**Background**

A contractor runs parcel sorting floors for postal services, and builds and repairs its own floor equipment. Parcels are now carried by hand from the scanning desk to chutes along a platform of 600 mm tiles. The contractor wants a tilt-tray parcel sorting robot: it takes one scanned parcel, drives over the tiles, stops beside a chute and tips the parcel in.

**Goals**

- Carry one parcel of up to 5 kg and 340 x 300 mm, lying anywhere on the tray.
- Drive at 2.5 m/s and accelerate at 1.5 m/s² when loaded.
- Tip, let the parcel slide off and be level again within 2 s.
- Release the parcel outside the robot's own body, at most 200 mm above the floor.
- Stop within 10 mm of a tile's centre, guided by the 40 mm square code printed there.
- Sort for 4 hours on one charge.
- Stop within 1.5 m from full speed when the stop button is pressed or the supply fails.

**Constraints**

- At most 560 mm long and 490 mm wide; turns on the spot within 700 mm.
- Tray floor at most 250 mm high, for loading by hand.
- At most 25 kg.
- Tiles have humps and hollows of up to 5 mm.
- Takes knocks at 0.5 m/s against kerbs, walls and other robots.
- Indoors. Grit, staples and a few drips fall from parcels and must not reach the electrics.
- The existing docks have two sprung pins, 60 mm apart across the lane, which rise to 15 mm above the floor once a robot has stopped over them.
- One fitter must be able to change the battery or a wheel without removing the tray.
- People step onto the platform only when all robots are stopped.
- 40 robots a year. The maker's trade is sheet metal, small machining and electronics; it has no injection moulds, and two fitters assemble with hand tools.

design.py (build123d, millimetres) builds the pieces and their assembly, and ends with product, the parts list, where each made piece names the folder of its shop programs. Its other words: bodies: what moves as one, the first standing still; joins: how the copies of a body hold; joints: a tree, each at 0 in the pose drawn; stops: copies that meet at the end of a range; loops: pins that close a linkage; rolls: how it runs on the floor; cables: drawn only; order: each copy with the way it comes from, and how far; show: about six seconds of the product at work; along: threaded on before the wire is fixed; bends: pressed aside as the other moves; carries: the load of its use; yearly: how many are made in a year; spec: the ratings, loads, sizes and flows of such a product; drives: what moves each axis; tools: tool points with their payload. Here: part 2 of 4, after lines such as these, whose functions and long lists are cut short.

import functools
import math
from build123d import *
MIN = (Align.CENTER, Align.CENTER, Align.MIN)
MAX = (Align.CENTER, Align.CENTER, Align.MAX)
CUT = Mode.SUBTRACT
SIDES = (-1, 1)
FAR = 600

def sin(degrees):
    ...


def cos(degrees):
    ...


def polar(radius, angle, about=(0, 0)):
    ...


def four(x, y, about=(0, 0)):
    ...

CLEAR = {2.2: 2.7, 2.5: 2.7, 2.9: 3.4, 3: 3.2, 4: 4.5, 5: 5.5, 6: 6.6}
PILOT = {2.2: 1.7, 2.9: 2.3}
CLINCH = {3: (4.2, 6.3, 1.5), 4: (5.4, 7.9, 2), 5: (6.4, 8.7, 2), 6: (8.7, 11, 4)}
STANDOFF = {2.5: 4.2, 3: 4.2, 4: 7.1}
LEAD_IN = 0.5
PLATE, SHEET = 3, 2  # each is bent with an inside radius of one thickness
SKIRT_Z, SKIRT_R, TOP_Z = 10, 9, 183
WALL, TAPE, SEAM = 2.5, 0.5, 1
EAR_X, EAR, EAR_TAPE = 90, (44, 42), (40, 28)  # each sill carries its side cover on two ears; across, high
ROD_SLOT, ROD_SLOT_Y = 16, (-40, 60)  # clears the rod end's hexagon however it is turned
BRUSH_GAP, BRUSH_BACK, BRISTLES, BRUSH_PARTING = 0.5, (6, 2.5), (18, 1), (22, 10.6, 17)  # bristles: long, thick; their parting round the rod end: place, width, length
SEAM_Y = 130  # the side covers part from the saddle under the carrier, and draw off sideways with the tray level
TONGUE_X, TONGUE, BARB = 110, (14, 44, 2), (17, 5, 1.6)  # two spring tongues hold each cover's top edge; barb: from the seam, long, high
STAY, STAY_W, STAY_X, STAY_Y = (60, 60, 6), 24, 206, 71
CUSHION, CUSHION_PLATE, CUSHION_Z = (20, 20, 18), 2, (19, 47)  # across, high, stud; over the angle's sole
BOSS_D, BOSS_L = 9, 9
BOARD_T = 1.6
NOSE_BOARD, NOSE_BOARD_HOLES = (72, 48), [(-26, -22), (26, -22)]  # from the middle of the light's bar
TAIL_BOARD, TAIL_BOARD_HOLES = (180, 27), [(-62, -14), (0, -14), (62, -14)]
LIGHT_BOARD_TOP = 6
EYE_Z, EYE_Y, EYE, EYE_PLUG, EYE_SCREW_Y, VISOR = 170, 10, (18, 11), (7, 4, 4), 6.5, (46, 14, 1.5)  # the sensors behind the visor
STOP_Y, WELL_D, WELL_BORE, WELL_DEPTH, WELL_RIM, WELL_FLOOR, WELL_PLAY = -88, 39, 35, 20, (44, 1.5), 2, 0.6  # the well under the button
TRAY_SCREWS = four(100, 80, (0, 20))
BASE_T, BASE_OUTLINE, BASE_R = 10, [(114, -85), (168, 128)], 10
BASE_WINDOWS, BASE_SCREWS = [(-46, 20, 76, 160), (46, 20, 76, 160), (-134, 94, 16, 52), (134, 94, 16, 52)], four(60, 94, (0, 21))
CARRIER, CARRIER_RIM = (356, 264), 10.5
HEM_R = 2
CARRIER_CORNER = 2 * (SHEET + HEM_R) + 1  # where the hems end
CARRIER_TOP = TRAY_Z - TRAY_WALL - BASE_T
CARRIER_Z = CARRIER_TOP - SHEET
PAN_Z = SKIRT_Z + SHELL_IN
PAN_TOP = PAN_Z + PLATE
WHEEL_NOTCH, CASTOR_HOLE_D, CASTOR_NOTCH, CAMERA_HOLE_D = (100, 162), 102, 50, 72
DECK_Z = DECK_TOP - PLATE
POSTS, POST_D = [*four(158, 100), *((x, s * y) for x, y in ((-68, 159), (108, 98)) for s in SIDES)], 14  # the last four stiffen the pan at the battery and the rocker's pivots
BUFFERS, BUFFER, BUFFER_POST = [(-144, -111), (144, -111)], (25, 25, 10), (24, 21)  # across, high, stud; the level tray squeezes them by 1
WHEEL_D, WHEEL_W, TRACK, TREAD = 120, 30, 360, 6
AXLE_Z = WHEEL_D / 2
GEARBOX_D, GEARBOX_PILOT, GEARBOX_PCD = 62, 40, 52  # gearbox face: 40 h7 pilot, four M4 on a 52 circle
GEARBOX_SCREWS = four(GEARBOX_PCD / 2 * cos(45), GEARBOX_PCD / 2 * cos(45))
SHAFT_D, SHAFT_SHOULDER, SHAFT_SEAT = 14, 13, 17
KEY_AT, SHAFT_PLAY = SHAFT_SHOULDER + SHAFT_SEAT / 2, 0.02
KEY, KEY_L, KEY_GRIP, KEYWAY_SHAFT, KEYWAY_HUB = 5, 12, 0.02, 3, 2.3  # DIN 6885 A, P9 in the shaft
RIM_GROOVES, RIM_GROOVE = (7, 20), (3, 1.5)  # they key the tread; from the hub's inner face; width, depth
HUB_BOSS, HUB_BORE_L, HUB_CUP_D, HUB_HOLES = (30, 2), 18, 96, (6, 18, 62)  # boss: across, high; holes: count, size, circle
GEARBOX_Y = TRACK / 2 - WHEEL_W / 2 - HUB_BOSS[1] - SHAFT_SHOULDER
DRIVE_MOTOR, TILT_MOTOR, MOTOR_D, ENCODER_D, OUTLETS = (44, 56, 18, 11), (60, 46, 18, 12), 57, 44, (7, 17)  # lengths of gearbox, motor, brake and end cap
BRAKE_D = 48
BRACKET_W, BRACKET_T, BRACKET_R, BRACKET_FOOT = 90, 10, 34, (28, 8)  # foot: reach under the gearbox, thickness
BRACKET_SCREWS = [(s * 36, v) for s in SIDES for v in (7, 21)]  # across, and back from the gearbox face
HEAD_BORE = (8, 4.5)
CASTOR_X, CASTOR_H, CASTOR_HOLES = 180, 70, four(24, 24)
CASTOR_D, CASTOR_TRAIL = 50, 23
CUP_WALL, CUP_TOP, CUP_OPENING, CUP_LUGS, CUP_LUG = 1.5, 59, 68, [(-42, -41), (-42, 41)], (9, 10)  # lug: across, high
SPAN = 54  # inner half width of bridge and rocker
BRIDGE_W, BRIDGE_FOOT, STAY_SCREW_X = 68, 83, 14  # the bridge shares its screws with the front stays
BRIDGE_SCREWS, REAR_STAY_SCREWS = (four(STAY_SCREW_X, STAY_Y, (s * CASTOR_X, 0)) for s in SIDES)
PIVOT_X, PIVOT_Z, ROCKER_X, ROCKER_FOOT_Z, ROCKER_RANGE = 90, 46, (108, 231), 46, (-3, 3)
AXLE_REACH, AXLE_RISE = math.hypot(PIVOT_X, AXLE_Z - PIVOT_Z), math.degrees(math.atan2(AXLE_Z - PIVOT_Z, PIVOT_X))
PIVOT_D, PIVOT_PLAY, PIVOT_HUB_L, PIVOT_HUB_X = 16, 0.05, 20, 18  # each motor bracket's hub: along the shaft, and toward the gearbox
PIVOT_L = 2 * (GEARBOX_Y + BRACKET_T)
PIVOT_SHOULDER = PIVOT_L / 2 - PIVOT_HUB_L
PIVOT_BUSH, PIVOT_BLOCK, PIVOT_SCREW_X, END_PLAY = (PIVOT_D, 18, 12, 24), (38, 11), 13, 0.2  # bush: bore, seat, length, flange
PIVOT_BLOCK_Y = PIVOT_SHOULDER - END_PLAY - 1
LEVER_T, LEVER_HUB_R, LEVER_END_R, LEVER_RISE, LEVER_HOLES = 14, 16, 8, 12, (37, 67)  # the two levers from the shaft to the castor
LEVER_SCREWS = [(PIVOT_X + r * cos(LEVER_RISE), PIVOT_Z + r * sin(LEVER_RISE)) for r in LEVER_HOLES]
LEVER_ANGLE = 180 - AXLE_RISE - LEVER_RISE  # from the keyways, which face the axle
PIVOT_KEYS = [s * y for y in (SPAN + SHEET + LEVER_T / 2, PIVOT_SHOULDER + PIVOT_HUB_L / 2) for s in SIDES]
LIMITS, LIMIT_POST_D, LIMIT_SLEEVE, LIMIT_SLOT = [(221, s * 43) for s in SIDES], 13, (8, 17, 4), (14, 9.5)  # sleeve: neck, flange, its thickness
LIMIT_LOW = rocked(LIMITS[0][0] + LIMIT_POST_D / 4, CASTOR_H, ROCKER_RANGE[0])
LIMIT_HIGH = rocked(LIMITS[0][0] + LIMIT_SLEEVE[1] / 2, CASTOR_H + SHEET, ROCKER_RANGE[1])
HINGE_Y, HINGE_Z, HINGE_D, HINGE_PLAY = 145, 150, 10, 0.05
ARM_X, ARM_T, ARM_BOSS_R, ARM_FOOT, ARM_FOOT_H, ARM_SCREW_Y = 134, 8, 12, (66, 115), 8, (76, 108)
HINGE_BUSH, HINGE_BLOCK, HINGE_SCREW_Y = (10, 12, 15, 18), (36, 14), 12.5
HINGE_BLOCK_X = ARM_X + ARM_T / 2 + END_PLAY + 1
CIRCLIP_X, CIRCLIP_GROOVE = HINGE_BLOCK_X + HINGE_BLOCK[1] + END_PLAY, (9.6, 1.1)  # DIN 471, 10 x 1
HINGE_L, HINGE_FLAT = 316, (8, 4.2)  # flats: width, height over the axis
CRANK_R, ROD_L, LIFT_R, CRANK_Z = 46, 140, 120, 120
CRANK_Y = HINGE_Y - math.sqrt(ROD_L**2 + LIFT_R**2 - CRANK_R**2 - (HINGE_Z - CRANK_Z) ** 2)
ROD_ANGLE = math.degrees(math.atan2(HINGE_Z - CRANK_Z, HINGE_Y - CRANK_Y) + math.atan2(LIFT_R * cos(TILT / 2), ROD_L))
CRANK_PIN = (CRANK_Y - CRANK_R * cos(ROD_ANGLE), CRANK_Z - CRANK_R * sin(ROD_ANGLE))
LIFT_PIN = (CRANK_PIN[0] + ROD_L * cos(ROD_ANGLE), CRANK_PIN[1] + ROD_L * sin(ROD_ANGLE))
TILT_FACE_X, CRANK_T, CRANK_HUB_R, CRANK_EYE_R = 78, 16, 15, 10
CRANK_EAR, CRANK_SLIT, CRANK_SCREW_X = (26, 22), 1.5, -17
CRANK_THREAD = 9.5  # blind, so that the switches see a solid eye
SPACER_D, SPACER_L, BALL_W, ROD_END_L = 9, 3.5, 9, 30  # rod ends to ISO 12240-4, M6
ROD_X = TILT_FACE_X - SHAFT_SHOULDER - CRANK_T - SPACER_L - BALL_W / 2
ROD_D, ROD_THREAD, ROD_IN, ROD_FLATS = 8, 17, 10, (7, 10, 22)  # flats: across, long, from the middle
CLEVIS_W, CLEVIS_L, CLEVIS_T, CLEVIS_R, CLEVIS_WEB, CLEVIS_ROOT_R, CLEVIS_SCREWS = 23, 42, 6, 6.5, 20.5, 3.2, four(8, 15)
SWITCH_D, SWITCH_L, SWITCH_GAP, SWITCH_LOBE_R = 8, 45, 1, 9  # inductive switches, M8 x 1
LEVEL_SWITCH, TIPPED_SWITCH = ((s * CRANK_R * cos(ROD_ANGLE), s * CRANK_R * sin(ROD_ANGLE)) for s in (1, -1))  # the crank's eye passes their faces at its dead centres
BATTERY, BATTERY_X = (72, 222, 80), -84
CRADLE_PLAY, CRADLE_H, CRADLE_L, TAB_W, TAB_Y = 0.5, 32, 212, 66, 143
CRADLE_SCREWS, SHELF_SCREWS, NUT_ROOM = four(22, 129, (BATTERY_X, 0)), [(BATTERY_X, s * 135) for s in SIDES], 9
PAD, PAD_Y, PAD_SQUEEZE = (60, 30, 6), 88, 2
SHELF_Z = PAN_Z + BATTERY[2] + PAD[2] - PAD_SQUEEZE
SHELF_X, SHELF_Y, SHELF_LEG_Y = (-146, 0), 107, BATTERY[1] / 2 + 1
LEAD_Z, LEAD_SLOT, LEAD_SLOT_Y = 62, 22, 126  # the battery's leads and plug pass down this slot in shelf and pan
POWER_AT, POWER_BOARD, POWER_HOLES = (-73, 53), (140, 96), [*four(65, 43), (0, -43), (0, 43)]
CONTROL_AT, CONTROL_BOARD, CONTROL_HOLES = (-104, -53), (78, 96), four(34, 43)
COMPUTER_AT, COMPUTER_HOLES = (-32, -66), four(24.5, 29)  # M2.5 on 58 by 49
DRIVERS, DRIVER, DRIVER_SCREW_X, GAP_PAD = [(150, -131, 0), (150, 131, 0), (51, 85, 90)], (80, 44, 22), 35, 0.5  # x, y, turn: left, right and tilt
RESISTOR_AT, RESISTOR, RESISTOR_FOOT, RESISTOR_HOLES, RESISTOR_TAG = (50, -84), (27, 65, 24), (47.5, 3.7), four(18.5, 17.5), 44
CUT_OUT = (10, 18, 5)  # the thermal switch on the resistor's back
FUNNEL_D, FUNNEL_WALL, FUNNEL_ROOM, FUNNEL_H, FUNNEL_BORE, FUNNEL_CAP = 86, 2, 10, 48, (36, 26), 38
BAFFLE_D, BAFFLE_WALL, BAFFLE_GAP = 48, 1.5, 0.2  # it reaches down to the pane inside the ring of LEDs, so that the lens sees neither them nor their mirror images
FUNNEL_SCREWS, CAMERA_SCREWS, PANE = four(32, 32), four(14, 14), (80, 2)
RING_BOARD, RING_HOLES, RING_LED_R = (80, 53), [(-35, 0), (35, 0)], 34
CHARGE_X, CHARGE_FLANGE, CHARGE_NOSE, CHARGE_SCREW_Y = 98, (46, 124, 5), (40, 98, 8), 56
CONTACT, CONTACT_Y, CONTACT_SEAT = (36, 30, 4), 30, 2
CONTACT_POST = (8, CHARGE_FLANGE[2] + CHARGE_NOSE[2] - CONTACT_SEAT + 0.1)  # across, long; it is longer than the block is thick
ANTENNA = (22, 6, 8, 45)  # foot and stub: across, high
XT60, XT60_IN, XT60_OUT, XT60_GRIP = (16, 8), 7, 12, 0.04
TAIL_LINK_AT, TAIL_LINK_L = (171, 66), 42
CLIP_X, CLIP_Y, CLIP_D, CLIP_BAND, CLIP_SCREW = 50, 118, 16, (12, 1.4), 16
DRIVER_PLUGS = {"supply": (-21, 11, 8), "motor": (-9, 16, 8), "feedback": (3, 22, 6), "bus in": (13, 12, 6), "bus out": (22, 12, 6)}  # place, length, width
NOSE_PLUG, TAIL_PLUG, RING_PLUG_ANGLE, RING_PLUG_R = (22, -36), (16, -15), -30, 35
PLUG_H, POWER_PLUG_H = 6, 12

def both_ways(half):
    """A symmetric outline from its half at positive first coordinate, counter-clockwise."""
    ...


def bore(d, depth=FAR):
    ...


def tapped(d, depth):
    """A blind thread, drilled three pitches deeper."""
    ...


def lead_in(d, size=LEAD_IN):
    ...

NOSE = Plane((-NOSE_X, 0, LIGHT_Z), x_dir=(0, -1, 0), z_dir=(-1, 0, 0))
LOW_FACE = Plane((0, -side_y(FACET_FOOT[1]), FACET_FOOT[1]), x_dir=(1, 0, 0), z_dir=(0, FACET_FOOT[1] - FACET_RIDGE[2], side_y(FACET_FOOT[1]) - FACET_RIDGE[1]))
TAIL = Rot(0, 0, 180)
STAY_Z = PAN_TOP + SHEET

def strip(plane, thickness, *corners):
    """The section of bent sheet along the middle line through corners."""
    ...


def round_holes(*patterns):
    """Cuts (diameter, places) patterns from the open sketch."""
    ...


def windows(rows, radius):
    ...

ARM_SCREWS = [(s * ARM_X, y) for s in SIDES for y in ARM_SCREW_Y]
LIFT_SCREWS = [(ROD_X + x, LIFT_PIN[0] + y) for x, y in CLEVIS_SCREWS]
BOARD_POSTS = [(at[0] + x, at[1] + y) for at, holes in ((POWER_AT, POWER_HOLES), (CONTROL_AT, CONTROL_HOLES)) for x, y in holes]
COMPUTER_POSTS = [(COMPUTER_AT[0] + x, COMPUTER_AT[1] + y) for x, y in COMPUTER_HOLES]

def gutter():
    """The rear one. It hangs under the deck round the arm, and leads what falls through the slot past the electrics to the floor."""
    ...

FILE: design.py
def make_front_gutter():
    with BuildPart() as part:
        add(mirror(gutter(), Plane.YZ, mode=Mode.PRIVATE))
    return part.part


def post(d, length):
    with BuildPart() as part:
        Cylinder(d / 2, length, align=MIN)
        chamfer(part.edges().filter_by(GeomType.CIRCLE), LEAD_IN)
        with Locations(Pos(0, 0, length), Rot(180, 0, 0)):
            tapped(5, 13)
            lead_in(5, 0.3)
    return part.part


def make_post():
    return post(POST_D, DECK_Z - PAN_TOP)


def make_limit_post():
    return post(LIMIT_POST_D, LIMIT_LOW - PAN_TOP)


def make_buffer_post():
    """Lifts a buffer to the carrier; the buffer's stud and the screw from below share one thread."""
    across, high = BUFFER_POST
    with BuildPart() as part:
        Cylinder(across / 2, high, align=MIN)
        chamfer(part.edges().filter_by(GeomType.CIRCLE), LEAD_IN)
        Cylinder(3, FAR, mode=CUT)
    return part.part


def tangent(point, radius, way, centre=(0, 0)):
    """Where a line from a point touches a circle."""
    x, y = point[0] - centre[0], point[1] - centre[1]
    return polar(radius, math.degrees(math.atan2(y, x) + way * math.acos(radius / math.hypot(x, y))), centre)


def link_outline(radius, reach, end_radius):
    """Two circles along x and the web between them."""
    touch = math.degrees(math.acos((radius - end_radius) / reach))
    web = [polar(end_radius, touch, (reach, 0)), polar(radius, touch)]
    with BuildSketch() as sketch:
        Circle(radius)
        with Locations((reach, 0)):
            Circle(end_radius)
        Polygon(*((x, -y) for x, y in reversed(web)), *web, align=None)
    return sketch.sketch


BRACKET_H = DECK_Z - CRANK_Z


def bracket_outline():
    """About the tilt gearbox's axis, with the foot at -y and a lobe for the level switch."""
    left, right = ((s * BRACKET_W / 2, BRACKET_FOOT[1] - BRACKET_H) for s in SIDES)
    flank = ROD_ANGLE + math.degrees(math.acos((BRACKET_R - SWITCH_LOBE_R) / CRANK_R))
    with BuildSketch() as sketch:
        Polygon((left[0], -BRACKET_H), (right[0], -BRACKET_H), right, tangent(right, SWITCH_LOBE_R, 1, LEVEL_SWITCH),
                polar(SWITCH_LOBE_R, flank, LEVEL_SWITCH), polar(BRACKET_R, flank), tangent(left, BRACKET_R, -1), left, align=None)
        Circle(BRACKET_R)
        with Locations(LEVEL_SWITCH):
            Circle(SWITCH_LOBE_R)
    return sketch.sketch


def gearbox_seat(place):
    """Pilot bore and counterbored screw holes, in a plate that lies under the place."""
    with Locations(place):
        bore(GEARBOX_PILOT)
        lead_in(GEARBOX_PILOT)
    with Locations(*[place * Location((x, y, -BRACKET_T), (180, 0, 0)) for x, y in GEARBOX_SCREWS]):
        bore(CLEAR[4], BRACKET_T)
        bore(*HEAD_BORE)


def make_tilt_bracket():
    """The gearbox seats on z = 0 and lies over the foot."""
    reach, foot = BRACKET_FOOT
    sole = Plane((0, -BRACKET_H, 0), x_dir=(1, 0, 0), z_dir=(0, -1, 0))
    with BuildPart() as part:
        extrude(bracket_outline(), -BRACKET_T)
        with Locations((0, -BRACKET_H, 0)):
            Box(BRACKET_W, foot, reach, align=(Align.CENTER, Align.MIN, Align.MIN))
        gearbox_seat(Location())
        with Locations(*[sole * Pos(*p) for p in BRACKET_SCREWS]):
            bore(5, foot)
        with Locations(LEVEL_SWITCH, TIPPED_SWITCH):
            bore(SWITCH_D)
    return part.part


def keyed_bore(length, d=SHAFT_D):
    """H7 with a keyway to DIN 6885 toward +x, from z = 0 up."""
    Cylinder(d / 2, length, align=MIN, mode=CUT)
    Box(d / 2 + KEYWAY_HUB, KEY, length, align=(Align.MIN, Align.CENTER, Align.MIN), mode=CUT)
    Cone(d / 2 + LEAD_IN, d / 2, LEAD_IN, align=MIN, mode=CUT)


def clamp_screw(length):
    """On the ear of a hub of that length."""
    return Location((CRANK_SCREW_X, CRANK_EAR[1] / 2, length / 2), (-90, 0, 0))


def clamp_outline(reach, eye_radius):
    """A hub with an ear for its clamp screw, and an eye along x."""
    ear_l, ear_w = CRANK_EAR
    with BuildSketch() as sketch:
        add(link_outline(CRANK_HUB_R, reach, eye_radius))
        Rectangle(ear_l, ear_w, align=(Align.MAX, Align.CENTER))
        fillet(sketch.vertices().group_by(Axis.X)[0], 2)
        fillet([v for v in sketch.vertices() if abs(math.hypot(v.X, v.Y) - CRANK_HUB_R) < 1e-6 and abs(abs(v.Y) - ear_w / 2) < 1e-6], 5.5)
    return sketch.sketch


def clamped_lever(reach, eye_radius, length):
    """Keyed to a 14 shaft, and slit so that a screw draws it tight."""
    ear_l, ear_w = CRANK_EAR
    with BuildPart() as part:
        extrude(clamp_outline(reach, eye_radius), length)
        keyed_bore(length)
        with Locations(clamp_screw(length)):
            bore(5)
            bore(CLEAR[5], ear_w / 2)
        Box(ear_l, CRANK_SLIT, FAR, align=(Align.MAX, Align.CENTER, Align.CENTER), mode=CUT)
    return part.part


def make_motor_bracket():
    """About the rocker's shaft, whose shoulder it meets at z = 0; the gearbox lies beside the hub."""
    seat = PIVOT_HUB_L - BRACKET_T
    with BuildPart() as part:
        add(clamped_lever(AXLE_REACH, BRACKET_R, PIVOT_HUB_L))
        with Locations((PIVOT_HUB_X, 0, 0)):
            Box(FAR, FAR, seat, align=(Align.MIN, Align.CENTER, Align.MIN), mode=CUT)
        gearbox_seat(Location((AXLE_REACH, 0, seat), (180, 0, 0)))
    return part.part


def lever_outline():
    return Rot(0, 0, LEVER_ANGLE) * link_outline(LEVER_HUB_R, LEVER_HOLES[-1], LEVER_END_R)


LEVER_SET_SCREW = Rot(0, 0, 60) * Location((LEVER_HUB_R, 0, LEVER_T / 2), (0, 90, 0))


def make_rocker_lever():
    with BuildPart() as part:
        extrude(lever_outline(), LEVER_T)
        keyed_bore(LEVER_T, PIVOT_D)
        with Locations((0, 0, LEVER_T)):
            lead_in(PIVOT_D)
            with Locations(*[polar(r, LEVER_ANGLE) for r in LEVER_HOLES]):
                bore(CLEAR[5])
        with Locations(LEVER_SET_SCREW):
            bore(4, LEVER_HUB_R)
    return part.part


PIVOT_KEY_SEATS = [Plane(((SHAFT_D if abs(z) > PIVOT_SHOULDER else PIVOT_D) / 2 - KEYWAY_SHAFT, 0, z), x_dir=(0, 0, 1), z_dir=(1, 0, 0)) for z in PIVOT_KEYS]


def make_rocker_shaft():
    """Along z, with its four keyways in one line; the shoulders set the track."""
    with BuildPart() as part:
        Cylinder((SHAFT_D - SHAFT_PLAY) / 2, PIVOT_L)
        chamfer(part.edges().filter_by(GeomType.CIRCLE), LEAD_IN)
        Cylinder((PIVOT_D - PIVOT_PLAY) / 2, 2 * PIVOT_SHOULDER)
        with BuildSketch(*PIVOT_KEY_SEATS):
            SlotOverall(KEY_L, KEY - KEY_GRIP)
        extrude(amount=KEY, mode=CUT)
    return part.part


def tread_ribs():
    width, depth = RIM_GROOVE
    with BuildPart() as part:
        with Locations(*[(0, 0, HUB_BOSS[1] + z) for z in RIM_GROOVES]):
            Cylinder(WHEEL_D / 2 - TREAD, width, align=MIN)
        Cylinder(WHEEL_D / 2 - TREAD - depth, FAR, mode=CUT)
    return part.part


def make_hub():
    (boss_d, boss_h), (count, hole, circle) = HUB_BOSS, HUB_HOLES
    with BuildPart() as part:
        with Locations((0, 0, boss_h)):
            Cylinder(WHEEL_D / 2 - TREAD, WHEEL_W, align=MIN)
        Cylinder(boss_d / 2, boss_h, align=MIN)
        add(tread_ribs(), mode=CUT)
        with Locations((0, 0, boss_h + WHEEL_W)):
            bore(HUB_CUP_D, boss_h + WHEEL_W - HUB_BORE_L)
            lead_in(HUB_CUP_D)
            with PolarLocations(circle / 2, count):
                bore(hole)
        keyed_bore(HUB_BORE_L)
    return part.part


def make_tread():
    with BuildPart() as part:
        with Locations((0, 0, HUB_BOSS[1])):
            Cylinder(WHEEL_D / 2, WHEEL_W, align=MIN)
        fillet(part.edges().filter_by(GeomType.CIRCLE), 3)
        Cylinder(WHEEL_D / 2 - TREAD, FAR, mode=CUT)
        add(tread_ribs())
    return part.part


def make_castor_cup():
    """Shuts the castor's hole in the pan against fingers and dust; the castor's plate passes through its lid."""
    (lug_d, lug_h), height = CUP_LUG, CUP_TOP - PAN_TOP
    with BuildPart() as part:
        Cylinder(CASTOR_HOLE_D / 2 + CUP_WALL, height, align=MIN)
        for x, y in CUP_LUGS:
            with BuildSketch():
                SlotCenterToCenter(2 * math.hypot(x, y), lug_d, rotation=math.degrees(math.atan2(y, x)))
                Rectangle(FAR, FAR, align=(Align.MAX, Align.CENTER), mode=Mode.INTERSECT)
            extrude(amount=lug_h)
        Cylinder(CASTOR_HOLE_D / 2, height - SHEET, align=MIN, mode=CUT)
        with BuildSketch():
            RectangleRounded(CUP_OPENING, CUP_OPENING, 6)
        extrude(amount=height, mode=CUT)
        with Locations(*[(x, y, lug_h) for x, y in CUP_LUGS]):
            bore(PILOT[2.9])
    return part.part


def make_bridge():
    low, high, leg = PAN_TOP + SHEET / 2, CASTOR_H + SHEET / 2, SPAN + SHEET / 2
    with BuildPart() as part:
        extrude(strip(Plane.YZ.offset(-CASTOR_X), SHEET, *both_ways([(BRIDGE_FOOT, low), (leg, low), (leg, high)])), BRIDGE_W / 2, both=True)
        fillet([e for e in part.edges().filter_by(Axis.Z) if abs(e.center().Y) > BRIDGE_FOOT - 1], 4)
        with Locations(*[(x, y, FAR / 2) for x, y in BRIDGE_SCREWS]):
            bore(CLEAR[5])
        with Locations(*[(x - CASTOR_X, y, FAR / 2) for x, y in CASTOR_HOLES]):
            bore(CLINCH[6][0])
    return part.part


def make_rocker():
    high, leg = CASTOR_H + SHEET / 2, SPAN + SHEET / 2
    with BuildPart() as part:
        extrude(strip(Plane.YZ.offset(ROCKER_X[0]), SHEET, *both_ways([(leg, ROCKER_FOOT_Z), (leg, high)])), ROCKER_X[1] - ROCKER_X[0], dir=(1, 0, 0))
        fillet(part.edges().filter_by(Axis.Y).group_by(Axis.Z)[0], 6)
        with Locations(*[(x + CASTOR_X, y, FAR / 2) for x, y in CASTOR_HOLES]):
            bore(CLINCH[6][0])
        with BuildSketch(Plane.XY.offset(CASTOR_H)):
            with Locations(*LIMITS):
                SlotOverall(*LIMIT_SLOT)
        extrude(amount=SHEET, mode=CUT)
        with Locations(*[Plane.XZ.offset(FAR / 2) * Pos(*p) for p in LEVER_SCREWS]):
            bore(CLINCH[5][0])
    return part.part


def block_outline(width, height, radius):
    """A pedestal about its bore, with the foot at -y."""
    with BuildSketch() as sketch:
        with Locations((0, -height)):
            Rectangle(width, height + radius, align=(Align.CENTER, Align.MIN))
        fillet(sketch.vertices().group_by(Axis.Y)[-1], radius)
    return sketch.sketch


def block(size, height, bush, screw_x):
    """The bush is pressed in from z = 0."""
    width, thickness = size
    with BuildPart() as part:
        extrude(block_outline(width, height, bush[1]), -thickness)
        bore(bush[1])
        lead_in(bush[1])
        with Locations(*[Location((s * screw_x, -height, -thickness / 2), (90, 0, 0)) for s in SIDES]):
            tapped(5, 11)
    return part.part


def make_pivot_block():
    return block(PIVOT_BLOCK, PIVOT_Z - PAN_TOP, PIVOT_BUSH, PIVOT_SCREW_X)


def make_hinge_block():
    return block(HINGE_BLOCK, DECK_Z - HINGE_Z, HINGE_BUSH, HINGE_SCREW_Y)


LIMIT_L = LIMIT_HIGH - LIMIT_LOW + LIMIT_SLEEVE[2]


def make_limit_sleeve():
    """The rocker plays between its flange and the post."""
    neck, flange, flange_t = LIMIT_SLEEVE
    with BuildPart() as part:
        Cylinder(neck / 2, LIMIT_L, align=MIN)
        with Locations((0, 0, LIMIT_L)):
            Cylinder(flange / 2, flange_t, align=MAX)
            bore(5.3)
    return part.part


STAY_HOLES = [STAY_X - CASTOR_X + s * STAY_SCREW_X for s in SIDES]
CUSHION_SEATS = [Location((0, 0, z), (0, -90, 0)) for z in CUSHION_Z]


def make_bumper_stay():
    """A length of angle, about its corner."""
    foot, upright, wall = STAY
    with BuildPart() as part:
        with BuildSketch(Plane.XZ):
            Rectangle(foot, wall, align=Align.MIN)
            Rectangle(wall, upright, align=Align.MIN)
        extrude(amount=STAY_W / 2, both=True)
        with Locations(*[(x, 0, wall) for x in STAY_HOLES]):
            bore(CLEAR[5])
        with Locations(*CUSHION_SEATS):
            bore(CLEAR[6])
    return part.part


def make_packer():
    """Raises a rear stay as the bridge's foot does a front one."""
    with BuildPart() as part:
        with BuildSketch():
            with Locations((STAY[0] / 2, 0)):
                RectangleRounded(STAY[0], STAY_W, 2)
            round_holes((CLEAR[5], [(x, 0) for x in STAY_HOLES]))
        extrude(amount=-SHEET)
    return part.part


def make_cradle():
    """The battery's hatch, screwed under the pan; two of its holes fit over the nuts of the shelf's screws."""
    low, high, wall = PAN_Z - SHEET / 2, PAN_Z + CRADLE_H, BATTERY[0] / 2 + CRADLE_PLAY + SHEET / 2
    with BuildPart() as part:
        extrude(strip(Plane.XZ, SHEET, *[(BATTERY_X + x, z) for x, z in both_ways([(wall, high), (wall, low)])]), CRADLE_L / 2, both=True)
        fillet(part.edges().filter_by(Axis.X).group_by(Axis.Z)[-1], 6)
        with BuildSketch(Plane.XY.offset(PAN_Z)):
            with Locations((BATTERY_X, 0)):
                RectangleRounded(TAB_W, 2 * TAB_Y, 4)
            round_holes((CLEAR[4], CRADLE_SCREWS), (NUT_ROOM, SHELF_SCREWS))
        extrude(amount=-SHEET)
    return part.part


def make_shelf():
    """Straps the battery down and carries the boards."""
    low, high, leg = PAN_TOP + SHEET / 2, SHELF_Z + SHEET / 2, SHELF_LEG_Y + SHEET / 2
    with BuildPart() as part:
        extrude(strip(Plane.YZ.offset(BATTERY_X), SHEET, *both_ways([(TAB_Y, low), (leg, low), (leg, high)])), TAB_W / 2, both=True)
        fillet([e for e in part.edges().filter_by(Axis.Z) if abs(e.center().Y) > TAB_Y - 1], 4)
        with BuildSketch(Plane.XY.offset(SHELF_Z)):
            with Locations((sum(SHELF_X) / 2, 0)):
                RectangleRounded(SHELF_X[1] - SHELF_X[0], 2 * SHELF_Y, 4)
        extrude(amount=SHEET)
        for d, places in ((CLEAR[4], SHELF_SCREWS), (CLINCH[4][0], CRADLE_SCREWS), (STANDOFF[3], BOARD_POSTS + COMPUTER_POSTS)):
            with Locations(*[(x, y, FAR / 2) for x, y in places]):
                bore(d)
        with BuildSketch(Plane.XZ):
            with Locations((BATTERY_X, 0)):
                RectangleRounded(LEAD_SLOT, 2 * LEAD_Z + LEAD_SLOT, 6)
        extrude(amount=-LEAD_SLOT_Y, mode=CUT)
    return part.part


def make_battery_pad():
    with BuildPart() as part:
        with BuildSketch():
            RectangleRounded(*PAD[:2], 5)
        extrude(amount=-PAD[2])
    return part.part


def make_crank():
    with BuildPart() as part:
        add(clamped_lever(CRANK_R, CRANK_EYE_R, CRANK_T))
        with Locations((CRANK_R, 0, CRANK_T)):
            tapped(6, CRANK_THREAD)
    return part.part


def make_spacer():
    with BuildPart() as part:
        Cylinder(SPACER_D / 2, SPACER_L, align=MAX)
        bore(6.1)
    return part.part


ROD_BAR = ROD_L - 2 * (ROD_END_L - ROD_IN)


def make_rod():
    """M6, left-hand at -z and right-hand at +z: turning it sets the tray on its buffers."""
    across, length, at = ROD_FLATS
    with BuildPart() as part:
        Cylinder(3, ROD_BAR)
        chamfer(part.edges().filter_by(GeomType.CIRCLE), 0.7)
        Cylinder(ROD_D / 2, ROD_BAR - 2 * ROD_THREAD)
        with Locations(*[(0, s * (across + ROD_D) / 2, at) for s in SIDES]):
            Box(ROD_D, ROD_D, length, mode=CUT)
    return part.part


CLEVIS_H = CARRIER_Z - LIFT_PIN[1]


def clevis_outline():
    with BuildSketch(Plane.YZ) as sketch:
        Circle(CLEVIS_R)
        Rectangle(2 * CLEVIS_R, CLEVIS_H, align=(Align.CENTER, Align.MIN))
        with Locations((0, CLEVIS_H)):
            Rectangle(CLEVIS_L, CLEVIS_T, align=(Align.CENTER, Align.MAX))
        fillet([v for v in sketch.vertices() if abs(v.X) < CLEVIS_L / 4 and v.Y > 1], CLEVIS_ROOT_R)
    return sketch.sketch


def make_clevis():
    """About the rod's pin, which runs along x."""
    with BuildPart() as part:
        extrude(clevis_outline(), CLEVIS_W / 2, both=True)
        with Locations((0, 0, CLEVIS_H - CLEVIS_WEB)):
            Box(BALL_W + 0.1, FAR, FAR, align=MAX, mode=CUT)
        with Locations(Location((-CLEVIS_W / 2, 0, 0), (0, -90, 0))):
            bore(6)
            bore(6.1, CLEVIS_W / 2)
        with Locations(*[(x, y, CLEVIS_H) for x, y in CLEVIS_SCREWS]):
            bore(4)
    return part.part


def arm_outline():
    """About the hinge."""
    (left, right), top = (y - HINGE_Y for y in ARM_FOOT), CARRIER_Z - HINGE_Z
    toe, heel = (right, top), (left, top - ARM_FOOT_H)
    with BuildSketch() as sketch:
        Polygon(tangent(toe, ARM_BOSS_R, -1), toe, (left, top), heel, tangent(heel, ARM_BOSS_R, 1), align=None)
        Circle(ARM_BOSS_R)
    return sketch.sketch


def make_arm():
    with BuildPart() as part:
        extrude(arm_outline(), ARM_T / 2, both=True)
        with Locations(Pos(0, 0, ARM_T / 2), Location((0, 0, -ARM_T / 2), (180, 0, 0))):
            bore(HINGE_D)
            lead_in(HINGE_D)
        with Locations(*[Location((y - HINGE_Y, CARRIER_Z - HINGE_Z, 0), (-90, 0, 0)) for y in ARM_SCREW_Y]):
            tapped(4, 9.5)
        with Locations(Location((0, -ARM_BOSS_R, 0), (90, 0, 0))):
            bore(4, ARM_BOSS_R)
    return part.part


def make_hinge_shaft():
    """Along z; the flats for the arms' set screws face -y."""
    radius, (groove_d, groove_w) = (HINGE_D - HINGE_PLAY) / 2, CIRCLIP_GROOVE
    with BuildPart() as part:
        Cylinder(radius, HINGE_L)
        chamfer(part.edges().filter_by(GeomType.CIRCLE), LEAD_IN)
        with Locations(*[(0, 0, s * (CIRCLIP_X + groove_w / 2)) for s in SIDES]):
            Cylinder(radius, groove_w, mode=CUT)
            Cylinder(groove_d / 2, groove_w)
        with Locations(*[(0, -HINGE_FLAT[1], s * ARM_X) for s in SIDES]):
            Box(HINGE_D, HINGE_D, HINGE_FLAT[0], align=(Align.CENTER, Align.MAX, Align.CENTER), mode=CUT)
    return part.part


CARRIER_HOLES = [(CLEAR[4], ARM_SCREWS + LIFT_SCREWS), (CLINCH[4][0], BASE_SCREWS), (CLINCH[5][0], TRAY_SCREWS)]


def make_carrier():
    (length, width), mid = CARRIER, CARRIER_Z + SHEET / 2
    hem, knuckle = HEM_R + SHEET / 2, CARRIER_TOP - CARRIER_RIM + SHEET + HEM_R
    with BuildPart() as part:
        for plane, across, along in ((Plane.YZ, width, length), (Plane.XZ, length, width)):
            leg = (across - SHEET) / 2
            with BuildSketch(plane):
                with BuildLine():
                    FilletPolyline(*both_ways([(leg, knuckle), (leg, mid)]), radius=1.5 * SHEET)
                    for s in SIDES:
                        ThreePointArc((s * leg, knuckle), (s * (leg - hem), knuckle - hem), (s * (leg - 2 * hem), knuckle))
                trace(line_width=SHEET)
            extrude(amount=along / 2 - CARRIER_CORNER, both=True)
        for d, places in CARRIER_HOLES:
            with Locations(*[(x, y, CARRIER_TOP) for x, y in places]):
                bore(d)
    return part.part


def base_plan():
    with BuildSketch() as plan:
        Polygon(*both_ways(BASE_OUTLINE), align=None)
        fillet(plan.vertices(), BASE_R)
        windows(BASE_WINDOWS, 7)
    return plan.sketch


def make_tray_base():
    with BuildPart() as part:
        extrude(base_plan(), -BASE_T)
        with Locations(*TRAY_SCREWS):
            bore(CLEAR[5])
        with Locations(*BASE_SCREWS):
            bore(CLEAR[4])
            bore(9, BASE_T / 2)
    return part.part

def make_funnel():
    """Holds ring light and camera over the floor window, and keeps the one out of the other."""
    roof, (wide, narrow) = FUNNEL_ROOM + FUNNEL_WALL, FUNNEL_BORE
    with BuildPart() as part:
        Cylinder(FUNNEL_D / 2, roof, align=MIN)
        with Locations(*FUNNEL_SCREWS):
            Cylinder(6, roof, align=MIN)
        with Locations(*RING_HOLES):
            Cylinder(3.5, FUNNEL_ROOM + 7, align=MIN)
        with Locations((0, 0, FUNNEL_ROOM)):
            Cone(wide / 2 + FUNNEL_WALL, narrow / 2 + FUNNEL_WALL, FUNNEL_H - FUNNEL_ROOM, align=MIN)
        with BuildSketch(Plane.XY.offset(FUNNEL_H)):
            RectangleRounded(FUNNEL_CAP, FUNNEL_CAP, 4)
        extrude(amount=-6)
        with Locations((0, 0, FUNNEL_ROOM)):
            bore(FUNNEL_D - 2 * FUNNEL_WALL)
            Cone(wide / 2, narrow / 2, FUNNEL_H - FUNNEL_ROOM, align=MIN, mode=CUT)
            with Locations(*RING_HOLES):
                Cylinder(PILOT[2.2] / 2, 5.5, align=MIN, mode=CUT)
        with BuildSketch(Plane.XZ):
            mouth = PANE[1] + BAFFLE_GAP
            Polygon((BAFFLE_D / 2, mouth), (BAFFLE_D / 2 + BAFFLE_WALL, mouth), (wide / 2 + FUNNEL_WALL, FUNNEL_ROOM), (wide / 2, FUNNEL_ROOM), align=None)
        revolve(axis=Axis.Z)
        with Locations(Rot(0, 0, RING_PLUG_ANGLE) * Pos(RING_PLUG_R, 0)):
            Box(FUNNEL_D, 9, FUNNEL_ROOM, align=(Align.MIN, Align.CENTER, Align.MIN), mode=CUT)  # the ring light's lead leaves here
        with Locations(*FUNNEL_SCREWS):
            Cylinder(PILOT[2.9] / 2, 9, align=MIN, mode=CUT)
        with Locations(*[(x, y, FUNNEL_H) for x, y in CAMERA_SCREWS]):
            bore(PILOT[2.2], 6)
    return part.part


def make_pane():
    with BuildPart() as part:
        Cylinder(PANE[0] / 2, PANE[1], align=MIN)
    return part.part


CHARGE_HOLES = [(CONTACT_Y, CONTACT_POST[0] + 0.2), (CHARGE_SCREW_Y, CLEAR[4])]


def make_charge_block():
    """Its flange lies on the pan, and its nose reaches down through it."""
    with BuildPart() as part:
        for (width, length, height), way in ((CHARGE_FLANGE, 1), (CHARGE_NOSE, -1)):
            with BuildSketch():
                RectangleRounded(width, length, 4)
            extrude(amount=way * height)
        with BuildSketch(Plane.XY.offset(-CHARGE_NOSE[2])):
            with Locations(*[(0, s * CONTACT_Y) for s in SIDES]):
                RectangleRounded(CONTACT[0] + 0.2, CONTACT[1] + 0.2, 4.1)
        extrude(amount=CONTACT_SEAT, mode=CUT)
        for y, d in CHARGE_HOLES:
            with Locations(*[(0, s * y, CHARGE_FLANGE[2]) for s in SIDES]):
                bore(d)
    return part.part


def make_contact():
    """Its working face is z = 0, free of screws. Its post leads the current up to the lug, and a washer on the post keeps the pad in the block."""
    across, length = CONTACT_POST
    with BuildPart() as part:
        with BuildSketch():
            RectangleRounded(*CONTACT[:2], 4)
        extrude(amount=-CONTACT[2])
        chamfer(part.edges().group_by(Axis.Z)[-1], 1)
        with Locations(Location((0, 0, -CONTACT[2] - length), (180, 0, 0))):
            Cylinder(across / 2, length, align=MAX)
            tapped(4, 8.5)
    return part.part


def board(size, holes, hole_d, top=None):
    with BuildPart() as part:
        with BuildSketch():
            with Locations((0, 0 if top is None else top - size[1] / 2)):
                RectangleRounded(*size, 2)
            round_holes((hole_d, holes))
        extrude(amount=BOARD_T)
    return part.part


def make_power_board():
    return board(POWER_BOARD, POWER_HOLES, CLEAR[3])


def make_control_board():
    return board(CONTROL_BOARD, CONTROL_HOLES, CLEAR[3])


def make_nose_board():
    return board(NOSE_BOARD, NOSE_BOARD_HOLES, CLEAR[3], LIGHT_BOARD_TOP)


def make_tail_board():
    return board(TAIL_BOARD, TAIL_BOARD_HOLES, CLEAR[3], LIGHT_BOARD_TOP)


def make_ring_board():
    with BuildPart() as part:
        with BuildSketch():
            Circle(RING_BOARD[0] / 2)
            round_holes((RING_BOARD[1], [(0, 0)]), (CLEAR[2.2], RING_HOLES))
        extrude(amount=BOARD_T)
    return part.part


# Standard parts. A screw's origin lies under its head, or on top of a sunk one, and its shank points to -z; nuts stand on z = 0.
CAP_HEADS = {2.5: (4.5, 2.5, 2), 4: (7, 4, 3), 5: (8.5, 5, 4), 6: (10, 6, 5)}  # ISO 4762: across, high, key
BUTTON_HEADS = {3: (5.7, 1.65, 2), 4: (7.6, 2.2, 2.5), 5: (9.5, 2.75, 3), 6: (10.5, 3.3, 4)}  # ISO 7380
TAPPING_HEADS = {2.2: (4.2, 1.8), 2.9: (5.5, 2.4)}


def key_socket(across, top, depth):
    with BuildSketch(Plane.XY.offset(top - depth)) as sketch:
        RegularPolygon(across / 2, 6, major_radius=False)
    return extrude(sketch.sketch, depth, mode=Mode.PRIVATE)


def shank(d, length):
    with BuildPart() as part:
        Cylinder(d / 2, length, align=MAX)
        chamfer(part.edges().sort_by(Axis.Z)[0], 0.1 * d)
    return part.part


def make_cap_screw(d, length):
    across, high, key = CAP_HEADS[d]
    with BuildPart() as part:
        Cylinder(across / 2, high, align=MIN)
        chamfer(part.edges().sort_by(Axis.Z)[-1], 0.08 * d)
        add(shank(d, length))
        add(key_socket(key, high, 0.55 * high), mode=CUT)
    return part.part


def make_button_screw(d, length):
    across, high, key = BUTTON_HEADS[d]
    with BuildPart() as part:
        with BuildSketch(Plane.XZ):
            with BuildLine():
                Polyline((0.65 * key, high), (0, high), (0, 0), (across / 2, 0), (across / 2, 0.15 * high))
                RadiusArc((across / 2, 0.15 * high), (0.65 * key, high), -0.55 * across)
            make_face()
        revolve(axis=Axis.Z)
        add(shank(d, length))
        add(key_socket(key, high, 0.6 * high), mode=CUT)
    return part.part


def make_sunk_screw(d, length):
    with BuildPart() as part:
        Cone(d / 2, 1.12 * d, 0.62 * d, align=MAX)
        add(shank(d, length))
        add(key_socket(BUTTON_HEADS[d][2], 0, 0.4 * d), mode=CUT)
    return part.part


def make_tapping_screw(d, length):
    across, high = TAPPING_HEADS[d]
    with BuildPart() as part:
        Cylinder(across / 2, high, align=MIN)
        fillet(part.edges().sort_by(Axis.Z)[-1], 0.45 * high)
        Cylinder(d / 2, length - 0.8 * d, align=MAX)
        with Locations((0, 0, -length)):
            Cone(0.1 * d, d / 2, 0.8 * d, align=MIN)
        with Locations(Pos(0, 0, high), Location((0, 0, high), (0, 0, 90))):
            Box(d, 0.2 * d, high / 2, align=MAX, mode=CUT)
    return part.part


def make_set_screw(d, length):
    with BuildPart() as part:
        add(shank(d, length))
        add(key_socket(d / 2, 0, 0.6 * d), mode=CUT)
    return part.part


def make_nut(d, across, high, collar=0):
    with BuildPart() as part:
        with BuildSketch():
            RegularPolygon(across / 2, 6, major_radius=False)
        extrude(amount=high)
        if collar:
            Cylinder(0.46 * across, high + collar, align=MIN)
        Cylinder(d / 2, FAR, mode=CUT)
    return part.part


def make_clinch_nut(d):
    shank_d, across, high = CLINCH[d]
    with BuildPart() as part:
        Cylinder(across / 2, high, align=MIN)
        Cylinder(shank_d / 2, 0.9, align=MAX)
        Cylinder(d / 2, FAR, mode=CUT)
    return part.part


def make_sleeve(d, outside, length, align=MIN):
    """Standoff, insert or washer."""
    with BuildPart() as part:
        Cylinder(outside / 2, length, align=align)
        Cylinder(d / 2, FAR, mode=CUT)
    return part.part


def make_lock_washer(size):
    """Pressed flat."""
    with BuildPart() as part:
        add(make_sleeve(*size))
        Box(size[1], 0.6, FAR, align=(Align.MIN, Align.CENTER, Align.CENTER), mode=CUT)
    return part.part


def make_key():
    with BuildPart() as part:
        with BuildSketch():
            SlotOverall(KEY_L, KEY)
        extrude(amount=KEY)
        chamfer(part.edges().group_by(Axis.Z)[-1], 0.3)
    return part.part


def make_bush(size):
    shaft, seat, length, flange = size
    with BuildPart() as part:
        Cylinder(seat / 2, length - 1, align=MAX)
        chamfer(part.edges().sort_by(Axis.Z)[0], 0.4)
        Cylinder(flange / 2, 1, align=MIN)
        Cylinder(shaft / 2 + 0.02, FAR, mode=CUT)
    return part.part


def make_circlip():
    inner = CIRCLIP_GROOVE[0] / 2
    with BuildPart() as part:
        with BuildSketch():
            with Locations((0, 0.36)):
                Circle(inner + 1.44)
            with Locations((-2.7, -2.9), (2.7, -2.9)):
                Rectangle(3, 8, align=(Align.CENTER, Align.MAX))
            Circle(inner + 3.3, mode=Mode.INTERSECT)
            Circle(inner, mode=CUT)
            Rectangle(2.4, 12, align=(Align.CENTER, Align.MAX), mode=CUT)
            round_holes((1.5, [(-2.7, -6), (2.7, -6)]))
        extrude(amount=1)
    return part.part


def make_rod_end():
    """The ball's bore runs along y, and the shank points to -z."""
    with BuildPart() as part:
        Cylinder(9, 6.75, rotation=(90, 0, 0))
        fillet(part.edges().filter_by(GeomType.CIRCLE), 1)
        with Locations((0, 0, -ROD_END_L)):
            Cylinder(5, ROD_END_L - 7.7, align=MIN)
            add(make_nut(6, 11, 5))
            Cylinder(3, ROD_IN + 2, align=MIN, mode=CUT)
        Sphere(6.38, mode=CUT)
    return part.part


def make_rod_ball():
    with BuildPart() as part:
        Sphere(6.35)
        Box(FAR, BALL_W, FAR, mode=Mode.INTERSECT)
        Cylinder(3, FAR, rotation=(90, 0, 0), mode=CUT)
    return part.part


# Gearmotors: the mounting face is z = 0, the shaft points to -z
def make_gearbox(lengths):
    with BuildPart() as part:
        Cylinder(GEARBOX_D / 2, lengths[0], align=MIN)
        chamfer(part.edges().filter_by(GeomType.CIRCLE), 0.8)
        Cylinder(GEARBOX_PILOT / 2 - 0.01, 3, align=MAX)
        chamfer(part.edges().sort_by(Axis.Z)[0], LEAD_IN)
        with Locations((0, 0, 22), (0, 0, lengths[0] - 8)):  # flange, ring gear and motor adapter meet here
            add(make_sleeve(GEARBOX_D - 1, GEARBOX_D, 0.6), mode=CUT)
        Cylinder(SHAFT_SEAT / 2 + 0.03, 44.2, mode=CUT)
        with Locations(*[Location((x, y, 0), (180, 0, 0)) for x, y in GEARBOX_SCREWS]):
            bore(4, 10)
    return part.part


def outlet(lengths, k):
    """Where a lead leaves the motor, with z along the lead."""
    return Plane(Vector(cos(45), sin(45)) * (MOTOR_D / 2 + 4) + Vector(0, 0, lengths[0] + OUTLETS[k]), z_dir=(1, 1, 0)).location


def make_motor(lengths):
    with BuildPart() as part:
        with Locations((0, 0, lengths[0])):
            Cylinder(MOTOR_D / 2, lengths[1], align=MIN)
        chamfer(part.edges().sort_by(Axis.Z)[-1], 1.5)
        with Locations((0, 0, lengths[0] + lengths[1] - 8)):
            add(make_sleeve(MOTOR_D - 1, MOTOR_D, 0.6), mode=CUT)
        with Locations(outlet(lengths, 0), outlet(lengths, 1)):
            Cylinder(4.5, 6, align=MAX)
    return part.part


def brake_outlet(lengths):
    return Plane(Vector(*polar(BRAKE_D / 2 + 2, 225), sum(lengths[:2]) + lengths[2] / 2), z_dir=(-1, -1, 0)).location


def make_brake(lengths):
    """Springs close it when its coil is dead."""
    with BuildPart() as part:
        with Locations((0, 0, sum(lengths[:2]))):
            Cylinder(BRAKE_D / 2, lengths[2], align=MIN)
        chamfer(part.edges().sort_by(Axis.Z)[-1], 1)
        with Locations(brake_outlet(lengths)):
            Cylinder(2.5, 4, align=MAX)
    return part.part


def make_encoder(lengths):
    with BuildPart() as part:
        with Locations((0, 0, sum(lengths[:3]))):
            Cylinder(ENCODER_D / 2, lengths[3], align=MIN)
        fillet(part.edges().sort_by(Axis.Z)[-1], 2)
    return part.part


KEY_SEAT = Plane((SHAFT_D / 2 - KEYWAY_SHAFT, 0, -KEY_AT), x_dir=(0, 0, 1), z_dir=(1, 0, 0))
SHAFT_END = Location((0, 0, -SHAFT_SHOULDER - SHAFT_SEAT), (180, 0, 0))


def make_output_shaft():
    with BuildPart() as part:
        add(shank(SHAFT_D - SHAFT_PLAY, SHAFT_SHOULDER + SHAFT_SEAT))
        with Locations((0, 0, 22)):
            Cylinder(SHAFT_SEAT / 2, 22 + SHAFT_SHOULDER, align=MAX)
        with BuildSketch(KEY_SEAT):
            SlotOverall(KEY_L, KEY - KEY_GRIP)
        extrude(amount=KEY, mode=CUT)
        with Locations(SHAFT_END):
            bore(5, 12.5)
    return part.part


# Castor: the plate's top is z = 0, and the wheel trails toward +x
CASTOR_AXLE = Location((CASTOR_TRAIL, 0, CASTOR_D / 2 - CASTOR_H), (90, 0, 0))


def make_castor_plate():
    with BuildPart() as part:
        with BuildSketch():
            RectangleRounded(60, 60, 5)
            round_holes((6.2, CASTOR_HOLES))
        extrude(amount=-SHEET)
        with Locations((0, 0, -SHEET)):
            Cone(18.4, 14.4, 3.6, align=MAX)  # upper ball race
            Cylinder(4, 10.2, align=MAX)  # king pin
        with Locations((0, 0, -12.2)):
            Cone(3.6, 5.8, 1.8, align=MAX)
    return part.part


def make_castor_fork():
    crown = -10
    with BuildPart() as part:
        with BuildSketch(Plane.YZ):
            with Locations((0, crown - CASTOR_H)):
                RectangleRounded(29, 2 * CASTOR_H, 5)
                RectangleRounded(25, 2 * CASTOR_H - 2 * SHEET, 3, mode=CUT)
        extrude(amount=CASTOR_D, both=True)
        with BuildSketch(Plane.XZ):
            with Locations((CASTOR_TRAIL, CASTOR_AXLE.position.Z)):
                Circle(7.8)
            with Locations((0, crown - 4)):
                Rectangle(40, 8)
            make_hull()
        extrude(amount=CASTOR_D, both=True, mode=Mode.INTERSECT)
        with Locations((0, 0, crown)):
            Cone(20, 18.4, 4, align=MIN)  # lower ball race
            Cylinder(4.1, 24, mode=CUT)
        with Locations(CASTOR_AXLE):
            Cylinder(3, 36)
        with Locations(CASTOR_AXLE * Pos(0, 0, 14.5), CASTOR_AXLE * Pos(0, 0, -17.5)):
            add(make_nut(5, 10, 3))
    return part.part


def make_castor_wheel():
    with BuildPart() as part:
        with Locations(CASTOR_AXLE):
            Cylinder(CASTOR_D / 2, 20)
        fillet(part.edges().filter_by(GeomType.CIRCLE), 3.2)
        with Locations(*[CASTOR_AXLE * Pos(0, 0, 10 * s) for s in SIDES]):
            Cylinder(16.5, 12, mode=CUT)
        with Locations(CASTOR_AXLE):
            Cylinder(7.4, 24.6)
            Cylinder(3.1, FAR, mode=CUT)
    return part.part


def make_buffer(size):
    across, high, _ = size
    with BuildPart() as part:
        Cone(across / 2, across / 2 - 3, high, align=MIN)
        fillet(part.edges().sort_by(Axis.Z)[-1], 1.5)
        Cylinder(across / 2 - 1, 2, align=MIN, mode=CUT)
    return part.part


def make_buffer_stud(size):
    across, _, stud = size
    with BuildPart() as part:
        Cylinder(across / 2 - 1, 2, align=MIN)
        add(shank(6, stud))
    return part.part


def make_cushion():
    across, high, _ = CUSHION
    with BuildPart() as part:
        with Locations((0, 0, high / 2)):
            Cylinder(across / 2, high - 2 * CUSHION_PLATE)
    return part.part


# Panel switches: the panel's front is z = 0
STOP_RISE, STOP_TRAVEL, STOP_DEEP, SWITCH_TRAVEL, SWITCH_DEEP = 27, 4, 34, 2.5, 33


def make_stop_body():
    with BuildPart() as part:
        Cylinder(10, 5, align=MIN)
        fillet(part.edges().sort_by(Axis.Z)[-1], 1.2)
        Cylinder(8, 9.5, align=MAX)
        with Locations((0, 0, 5)):
            bore(13.4, STOP_TRAVEL + 1)
    return part.part


def make_stop_head():
    with BuildPart() as part:
        with Locations((0, 0, STOP_RISE)):
            Cylinder(15, 14, align=MAX)
            fillet(part.edges().sort_by(Axis.Z)[-1], 7)
            fillet(part.edges().sort_by(Axis.Z)[0], 1.5)
        with Locations((0, 0, 4.2)):
            Cylinder(6.55, 10, align=MIN)
    return part.part


def make_stop_nut():
    with BuildPart() as part:
        with Locations((0, 0, -WELL_FLOOR)):
            add(make_sleeve(16, 20, 4, MAX))
            with PolarLocations(10, 12):
                bore(2)
    return part.part


def make_stop_contacts():
    with BuildPart() as part:
        with BuildSketch(Plane.XY.offset(-9.5)):
            RectangleRounded(20, 20, 2)
        extrude(amount=-6)
        with Locations((-4.4, 0, -15.5), (4.4, 0, -15.5)):
            Box(8.5, 17.8, 12.5, align=MAX)
        with Locations(*[(x, y, -STOP_DEEP) for x, y in four(4.4, 6.7)]):
            Box(2.8, 0.5, 6, align=MIN)
    return part.part


def make_switch_body():
    with BuildPart() as part:
        Cylinder(9, 2, align=MIN)
        chamfer(part.edges().sort_by(Axis.Z)[-1], 0.8)
        Cylinder(8, 15, align=MAX)
        Cylinder(7, 26, align=MAX)
        with Locations(*[(x, 0, -SWITCH_DEEP) for x in (-4, 0, 4)]):
            Box(0.5, 2.8, 7, align=MIN)
        with Locations((0, 0, 2)):
            bore(12.2, SWITCH_TRAVEL + 2.6)
    return part.part


def make_switch_button():
    with BuildPart() as part:
        with Locations((0, 0, -0.5)):
            Cylinder(6, 2.8, align=MIN)
        fillet(part.edges().sort_by(Axis.Z)[-1], 0.25)
    return part.part


def make_inductive_switch():
    """Its sensing face is z = 0."""
    with BuildPart() as part:
        Cylinder(SWITCH_D / 2, SWITCH_L - 5, align=MAX)
        chamfer(part.edges().sort_by(Axis.Z)[-1], LEAD_IN)
        Cylinder(3, SWITCH_L, align=MAX)
    return part.part


# Electronics
BATTERY_SOCKET = Location((0, BATTERY[1] / 2, LEAD_Z - PAN_Z), (-90, 0, 0))


def xt60_outline(grip=0):
    with BuildSketch() as sketch:
        Rectangle(XT60[0] + grip, XT60[1] + grip)
        chamfer(sketch.vertices().group_by(Axis.X)[0], 2.5)
    return sketch.sketch


def make_battery():
    with BuildPart() as part:
        Box(*BATTERY, align=MIN)
        fillet(part.edges(), 3)
        extrude(BATTERY_SOCKET * xt60_outline(), -XT60_IN, mode=CUT)
    return part.part


def make_battery_plug():
    """Angled; the socket's mouth is z = 0, and the leads leave toward -y."""
    with BuildPart() as part:
        Box(XT60[0] + 1, 2 * XT60[1], XT60_OUT, align=MIN)
        fillet(part.edges().filter_by(Axis.Y), 2)
        extrude(xt60_outline(XT60_GRIP), -XT60_IN)
    return part.part


def make_tail_socket():
    """It mates at z = 0."""
    with BuildPart() as part:
        Cylinder(CLIP_D / 2, TAIL_LINK_L, align=MAX)
        chamfer(part.edges().sort_by(Axis.Z)[0], 3)
        bore(12, 9)
    return part.part


def make_tail_plug():
    with BuildPart() as part:
        Cylinder(CLIP_D / 2, TAIL_LINK_L, align=MIN)
        chamfer(part.edges().sort_by(Axis.Z)[-1], 3)
        add(shank(12, 7))
    return part.part


def make_resistor():
    (_, length, height), (width, foot) = RESISTOR, RESISTOR_FOOT
    with BuildPart() as part:
        Box(*RESISTOR, align=MIN)
        chamfer(part.edges().filter_by(Axis.Y).group_by(Axis.Z)[-1], 5)
        with BuildSketch():
            Rectangle(width, length)
            round_holes((CLEAR[4], RESISTOR_HOLES))
        extrude(amount=foot)
        with Locations((0, 0, height / 2)):
            Cylinder(1.5, 2 * RESISTOR_TAG, rotation=(90, 0, 0))
    return part.part


def make_cut_out():
    with BuildPart() as part:
        Box(*CUT_OUT, align=MIN)
        chamfer(part.edges().group_by(Axis.Z)[-1], 1)
    return part.part


def make_driver():
    with BuildPart() as part:
        with BuildSketch():
            RectangleRounded(*DRIVER[:2], 2)
            round_holes((CLEAR[4], [(s * DRIVER_SCREW_X, 0) for s in SIDES]))
        extrude(amount=PLATE)
        Box(DRIVER[0] - 22, *DRIVER[1:], align=MIN)
        chamfer(part.edges().group_by(Axis.Z)[-1], 1)
    return part.part


def make_driver_plugs():
    """Keyed plugs in their sockets."""
    with BuildPart() as part:
        with Locations((0, 0, DRIVER[2])):
            Box(54, 26, 1.5, align=MIN)
        for x, length, width in DRIVER_PLUGS.values():
            with Locations((x, 0, DRIVER[2])):
                Box(width, length, POWER_PLUG_H, align=MIN)
                Box(width + 2, 2, POWER_PLUG_H - 3, align=MIN)
    return part.part


def make_gap_pad():
    with BuildPart() as part:
        with BuildSketch():
            RectangleRounded(*DRIVER[:2], 2)
            round_holes((CLEAR[4], [(s * DRIVER_SCREW_X, 0) for s in SIDES]))
        extrude(amount=GAP_PAD)
    return part.part


def make_computer():
    """About the middle of its four holes."""
    with BuildPart() as part:
        with BuildSketch():
            with Locations((0, 10)):
                RectangleRounded(56, 85, 3)
            round_holes((CLEAR[2.5], COMPUTER_HOLES))
        extrude(amount=BOARD_T)
        for x, y, *size in ((-24.5, 0, 5, 51, 10), (17, 12, 20, 3, 7), (-13, -26, 3, 3, 3), (-17.5, 44, 16, 21, 15), (1, 46, 13, 17, 17), (19, 46, 13, 17, 17)):
            with Locations((x, y, 0)):
                Box(*size, align=MIN)
    return part.part


def make_heat_sink():
    with BuildPart() as part:
        with Locations((0, -6, BOARD_T)):
            Box(30, 30, 12, align=MIN)
        with Locations(*[(x, -6, BOARD_T + 3) for x in range(-12, 13, 4)]):
            Box(2.4, 30, 9, align=MIN, mode=CUT)
    return part.part


def make_camera():
    """It looks toward -z."""
    with BuildPart() as part:
        with BuildSketch():
            RectangleRounded(33, 33, 2)
            round_holes((2.4, CAMERA_SCREWS))
        extrude(amount=BOARD_T)
        Box(16, 16, 5, align=MAX)
        Cylinder(7, 18, align=MAX)
        with Locations((10, 0, BOARD_T)):
            Box(4, 18, 4, align=MIN)
    return part.part


def make_eye():
    """It looks toward +z."""
    with BuildPart() as part:
        with BuildSketch():
            RectangleRounded(*EYE, 1)
            round_holes((2.4, [(s * EYE_SCREW_Y, 0) for s in SIDES]))
        extrude(amount=-BOARD_T)
        Box(4.9, 2.5, 1.5, align=MIN)
        Box(*EYE_PLUG[:2], BOARD_T + EYE_PLUG[2], align=MAX)
    return part.part


def make_antenna():
    foot_d, foot_h, stub_d, stub_h = ANTENNA
    with BuildPart() as part:
        Cylinder(foot_d / 2, foot_h, align=MIN)
        Cylinder(stub_d / 2, stub_h, align=MIN)
        fillet(part.edges().sort_by(Axis.Z)[-1], 3)
    return part.part


def make_terminal():
    with BuildPart() as part:
        with BuildSketch():
            Circle(4.25)
            Rectangle(8, 3.4, align=(Align.MIN, Align.CENTER))
            Circle(2.15, mode=CUT)
        extrude(amount=0.8)
        with Locations(Location((7, 0, 2), (0, 90, 0))):
            add(make_sleeve(2.4, 4.9, 11.3))
    return part.part


def make_brush(side):
    """Hangs from z = 0 beside the rod's slot; the bristles of the two brushes close the slot, and part round the rod."""
    (start, end), (at, width, length) = ROD_SLOT_Y, BRUSH_PARTING
    with BuildPart() as part:
        for tip, (wide, thick) in ((BRUSH_GAP / 2, BRISTLES), (BRUSH_GAP / 2 + BRISTLES[0], BRUSH_BACK)):
            with Locations((side * (tip + wide / 2), (start + end) / 2, -BRUSH_BACK[1] / 2)):
                Box(wide, end - start, thick)
        with BuildSketch():
            with Locations((0, at)):
                RectangleRounded(width, length, 2)
        extrude(amount=-BRUSH_BACK[1], mode=CUT)
    return part.part


def make_clip():
    """The bundle runs along y, and the screw stands at +x."""
    width, band = CLIP_BAND
    with BuildPart() as part:
        with BuildSketch(Plane.XZ):
            with Locations((0, CLIP_D / 2 + band)):
                Circle(CLIP_D / 2 + band)
            Rectangle(CLIP_SCREW + 6, 2 * band, align=Align.MIN)
            with Locations((0, CLIP_D / 2 + band)):
                Circle(CLIP_D / 2, mode=CUT)
        extrude(amount=width / 2, both=True)
        fillet(part.edges().filter_by(Axis.Z).group_by(Axis.X)[-1], 0.4 * width)
        with Locations((CLIP_SCREW, 0, 2 * band)):
            bore(5.3)
    return part.part


# Places
DOWN = Rot(180, 0, 0)
BOTH = (Location(), TAIL)
LEFT_DRIVE = Plane((0, -GEARBOX_Y, AXLE_Z), x_dir=(-1, 0, 0), z_dir=(0, 1, 0)).location
DRIVES = [side * LEFT_DRIVE for side in BOTH]
TILT_DRIVE = Plane((TILT_FACE_X, CRANK_Y, CRANK_Z), x_dir=(0, -1, 0), z_dir=(1, 0, 0)).location
MOTORS = [DRIVES[0] * Rot(0, 0, 90 + AXLE_RISE), DRIVES[1] * Rot(0, 0, -AXLE_RISE), TILT_DRIVE * Rot(0, 0, 180)]  # each is turned so that its leads run free
SHAFTS = [*DRIVES, TILT_DRIVE * Rot(0, 0, ROD_ANGLE)]
*HUBS, CRANK = [shaft * Pos(0, 0, -SHAFT_SHOULDER) * DOWN for shaft in SHAFTS]
ROD_WAY = (0, cos(ROD_ANGLE), sin(ROD_ANGLE))
ROD = Plane((ROD_X, *((a + b) / 2 for a, b in zip(CRANK_PIN, LIFT_PIN))), x_dir=(0, ROD_WAY[2], -ROD_WAY[1]), z_dir=ROD_WAY).location
ROD_ENDS = [ROD * turn * Pos(0, 0, ROD_L / 2) for turn in (DOWN, Location())]
HINGE = Plane((0, HINGE_Y, HINGE_Z), x_dir=(0, 1, 0), z_dir=(1, 0, 0)).location
ARMS = [HINGE * Pos(0, 0, s * ARM_X) for s in SIDES]
HINGE_BLOCKS = [Plane((s * HINGE_BLOCK_X, HINGE_Y, HINGE_Z), x_dir=(0, s, 0), z_dir=(-s, 0, 0)).location for s in SIDES]
PIVOT_BLOCKS = [Plane((PIVOT_X, s * PIVOT_BLOCK_Y, PIVOT_Z), x_dir=(-s, 0, 0), z_dir=(0, s, 0)).location for s in SIDES]
PIVOT = Plane((PIVOT_X, 0, PIVOT_Z), x_dir=(-cos(AXLE_RISE), 0, sin(AXLE_RISE)), z_dir=(0, 1, 0)).location
MOTOR_BRACKETS = [PIVOT * turn * Pos(0, 0, PIVOT_SHOULDER) for turn in (DOWN, Location())]
LEVERS = [PIVOT * Pos(0, 0, y - LEVER_T / 2) for y in PIVOT_KEYS[:2]]
CHEEK_HOLES = [Plane((x, s * SPAN, z), z_dir=(0, s, 0)).location for s in SIDES for x, z in LEVER_SCREWS]
STAYS = [end * Pos(-STAY_X, s * STAY_Y, STAY_Z) for end in BOTH for s in SIDES]
CUSHIONS = [stay * seat for stay in STAYS for seat in CUSHION_SEATS]
CASTORS = [Pos(s * CASTOR_X, 0, CASTOR_H) for s in SIDES]
LIGHTS = [end * NOSE.location * Pos(0, 0, -WALL) for end in BOTH]
LIGHT_BOARDS = [light * Pos(0, 0, -BOSS_L - BOARD_T) for light in LIGHTS]
BOSSES = [light * Pos(*p) for light, holes in zip(LIGHTS, (NOSE_BOARD_HOLES, TAIL_BOARD_HOLES)) for p in holes]
EAR_TAPES = [side * LOW_FACE.location * Pos(s * EAR_X, EAR[1] - 6 - EAR_TAPE[1] / 2, -WALL) for side in BOTH for s in SIDES]
TONGUES = [side * Pos(s * TONGUE_X, -SEAM_Y, TOP_Z - WALL) for side in BOTH for s in SIDES]
DRIVER_SEATS = [Location((x, y, PAN_TOP + GAP_PAD), (0, 0, turn)) for x, y, turn in DRIVERS]
CUT_OUT_SEAT = Pos(*RESISTOR_AT, PAN_TOP + RESISTOR[2])
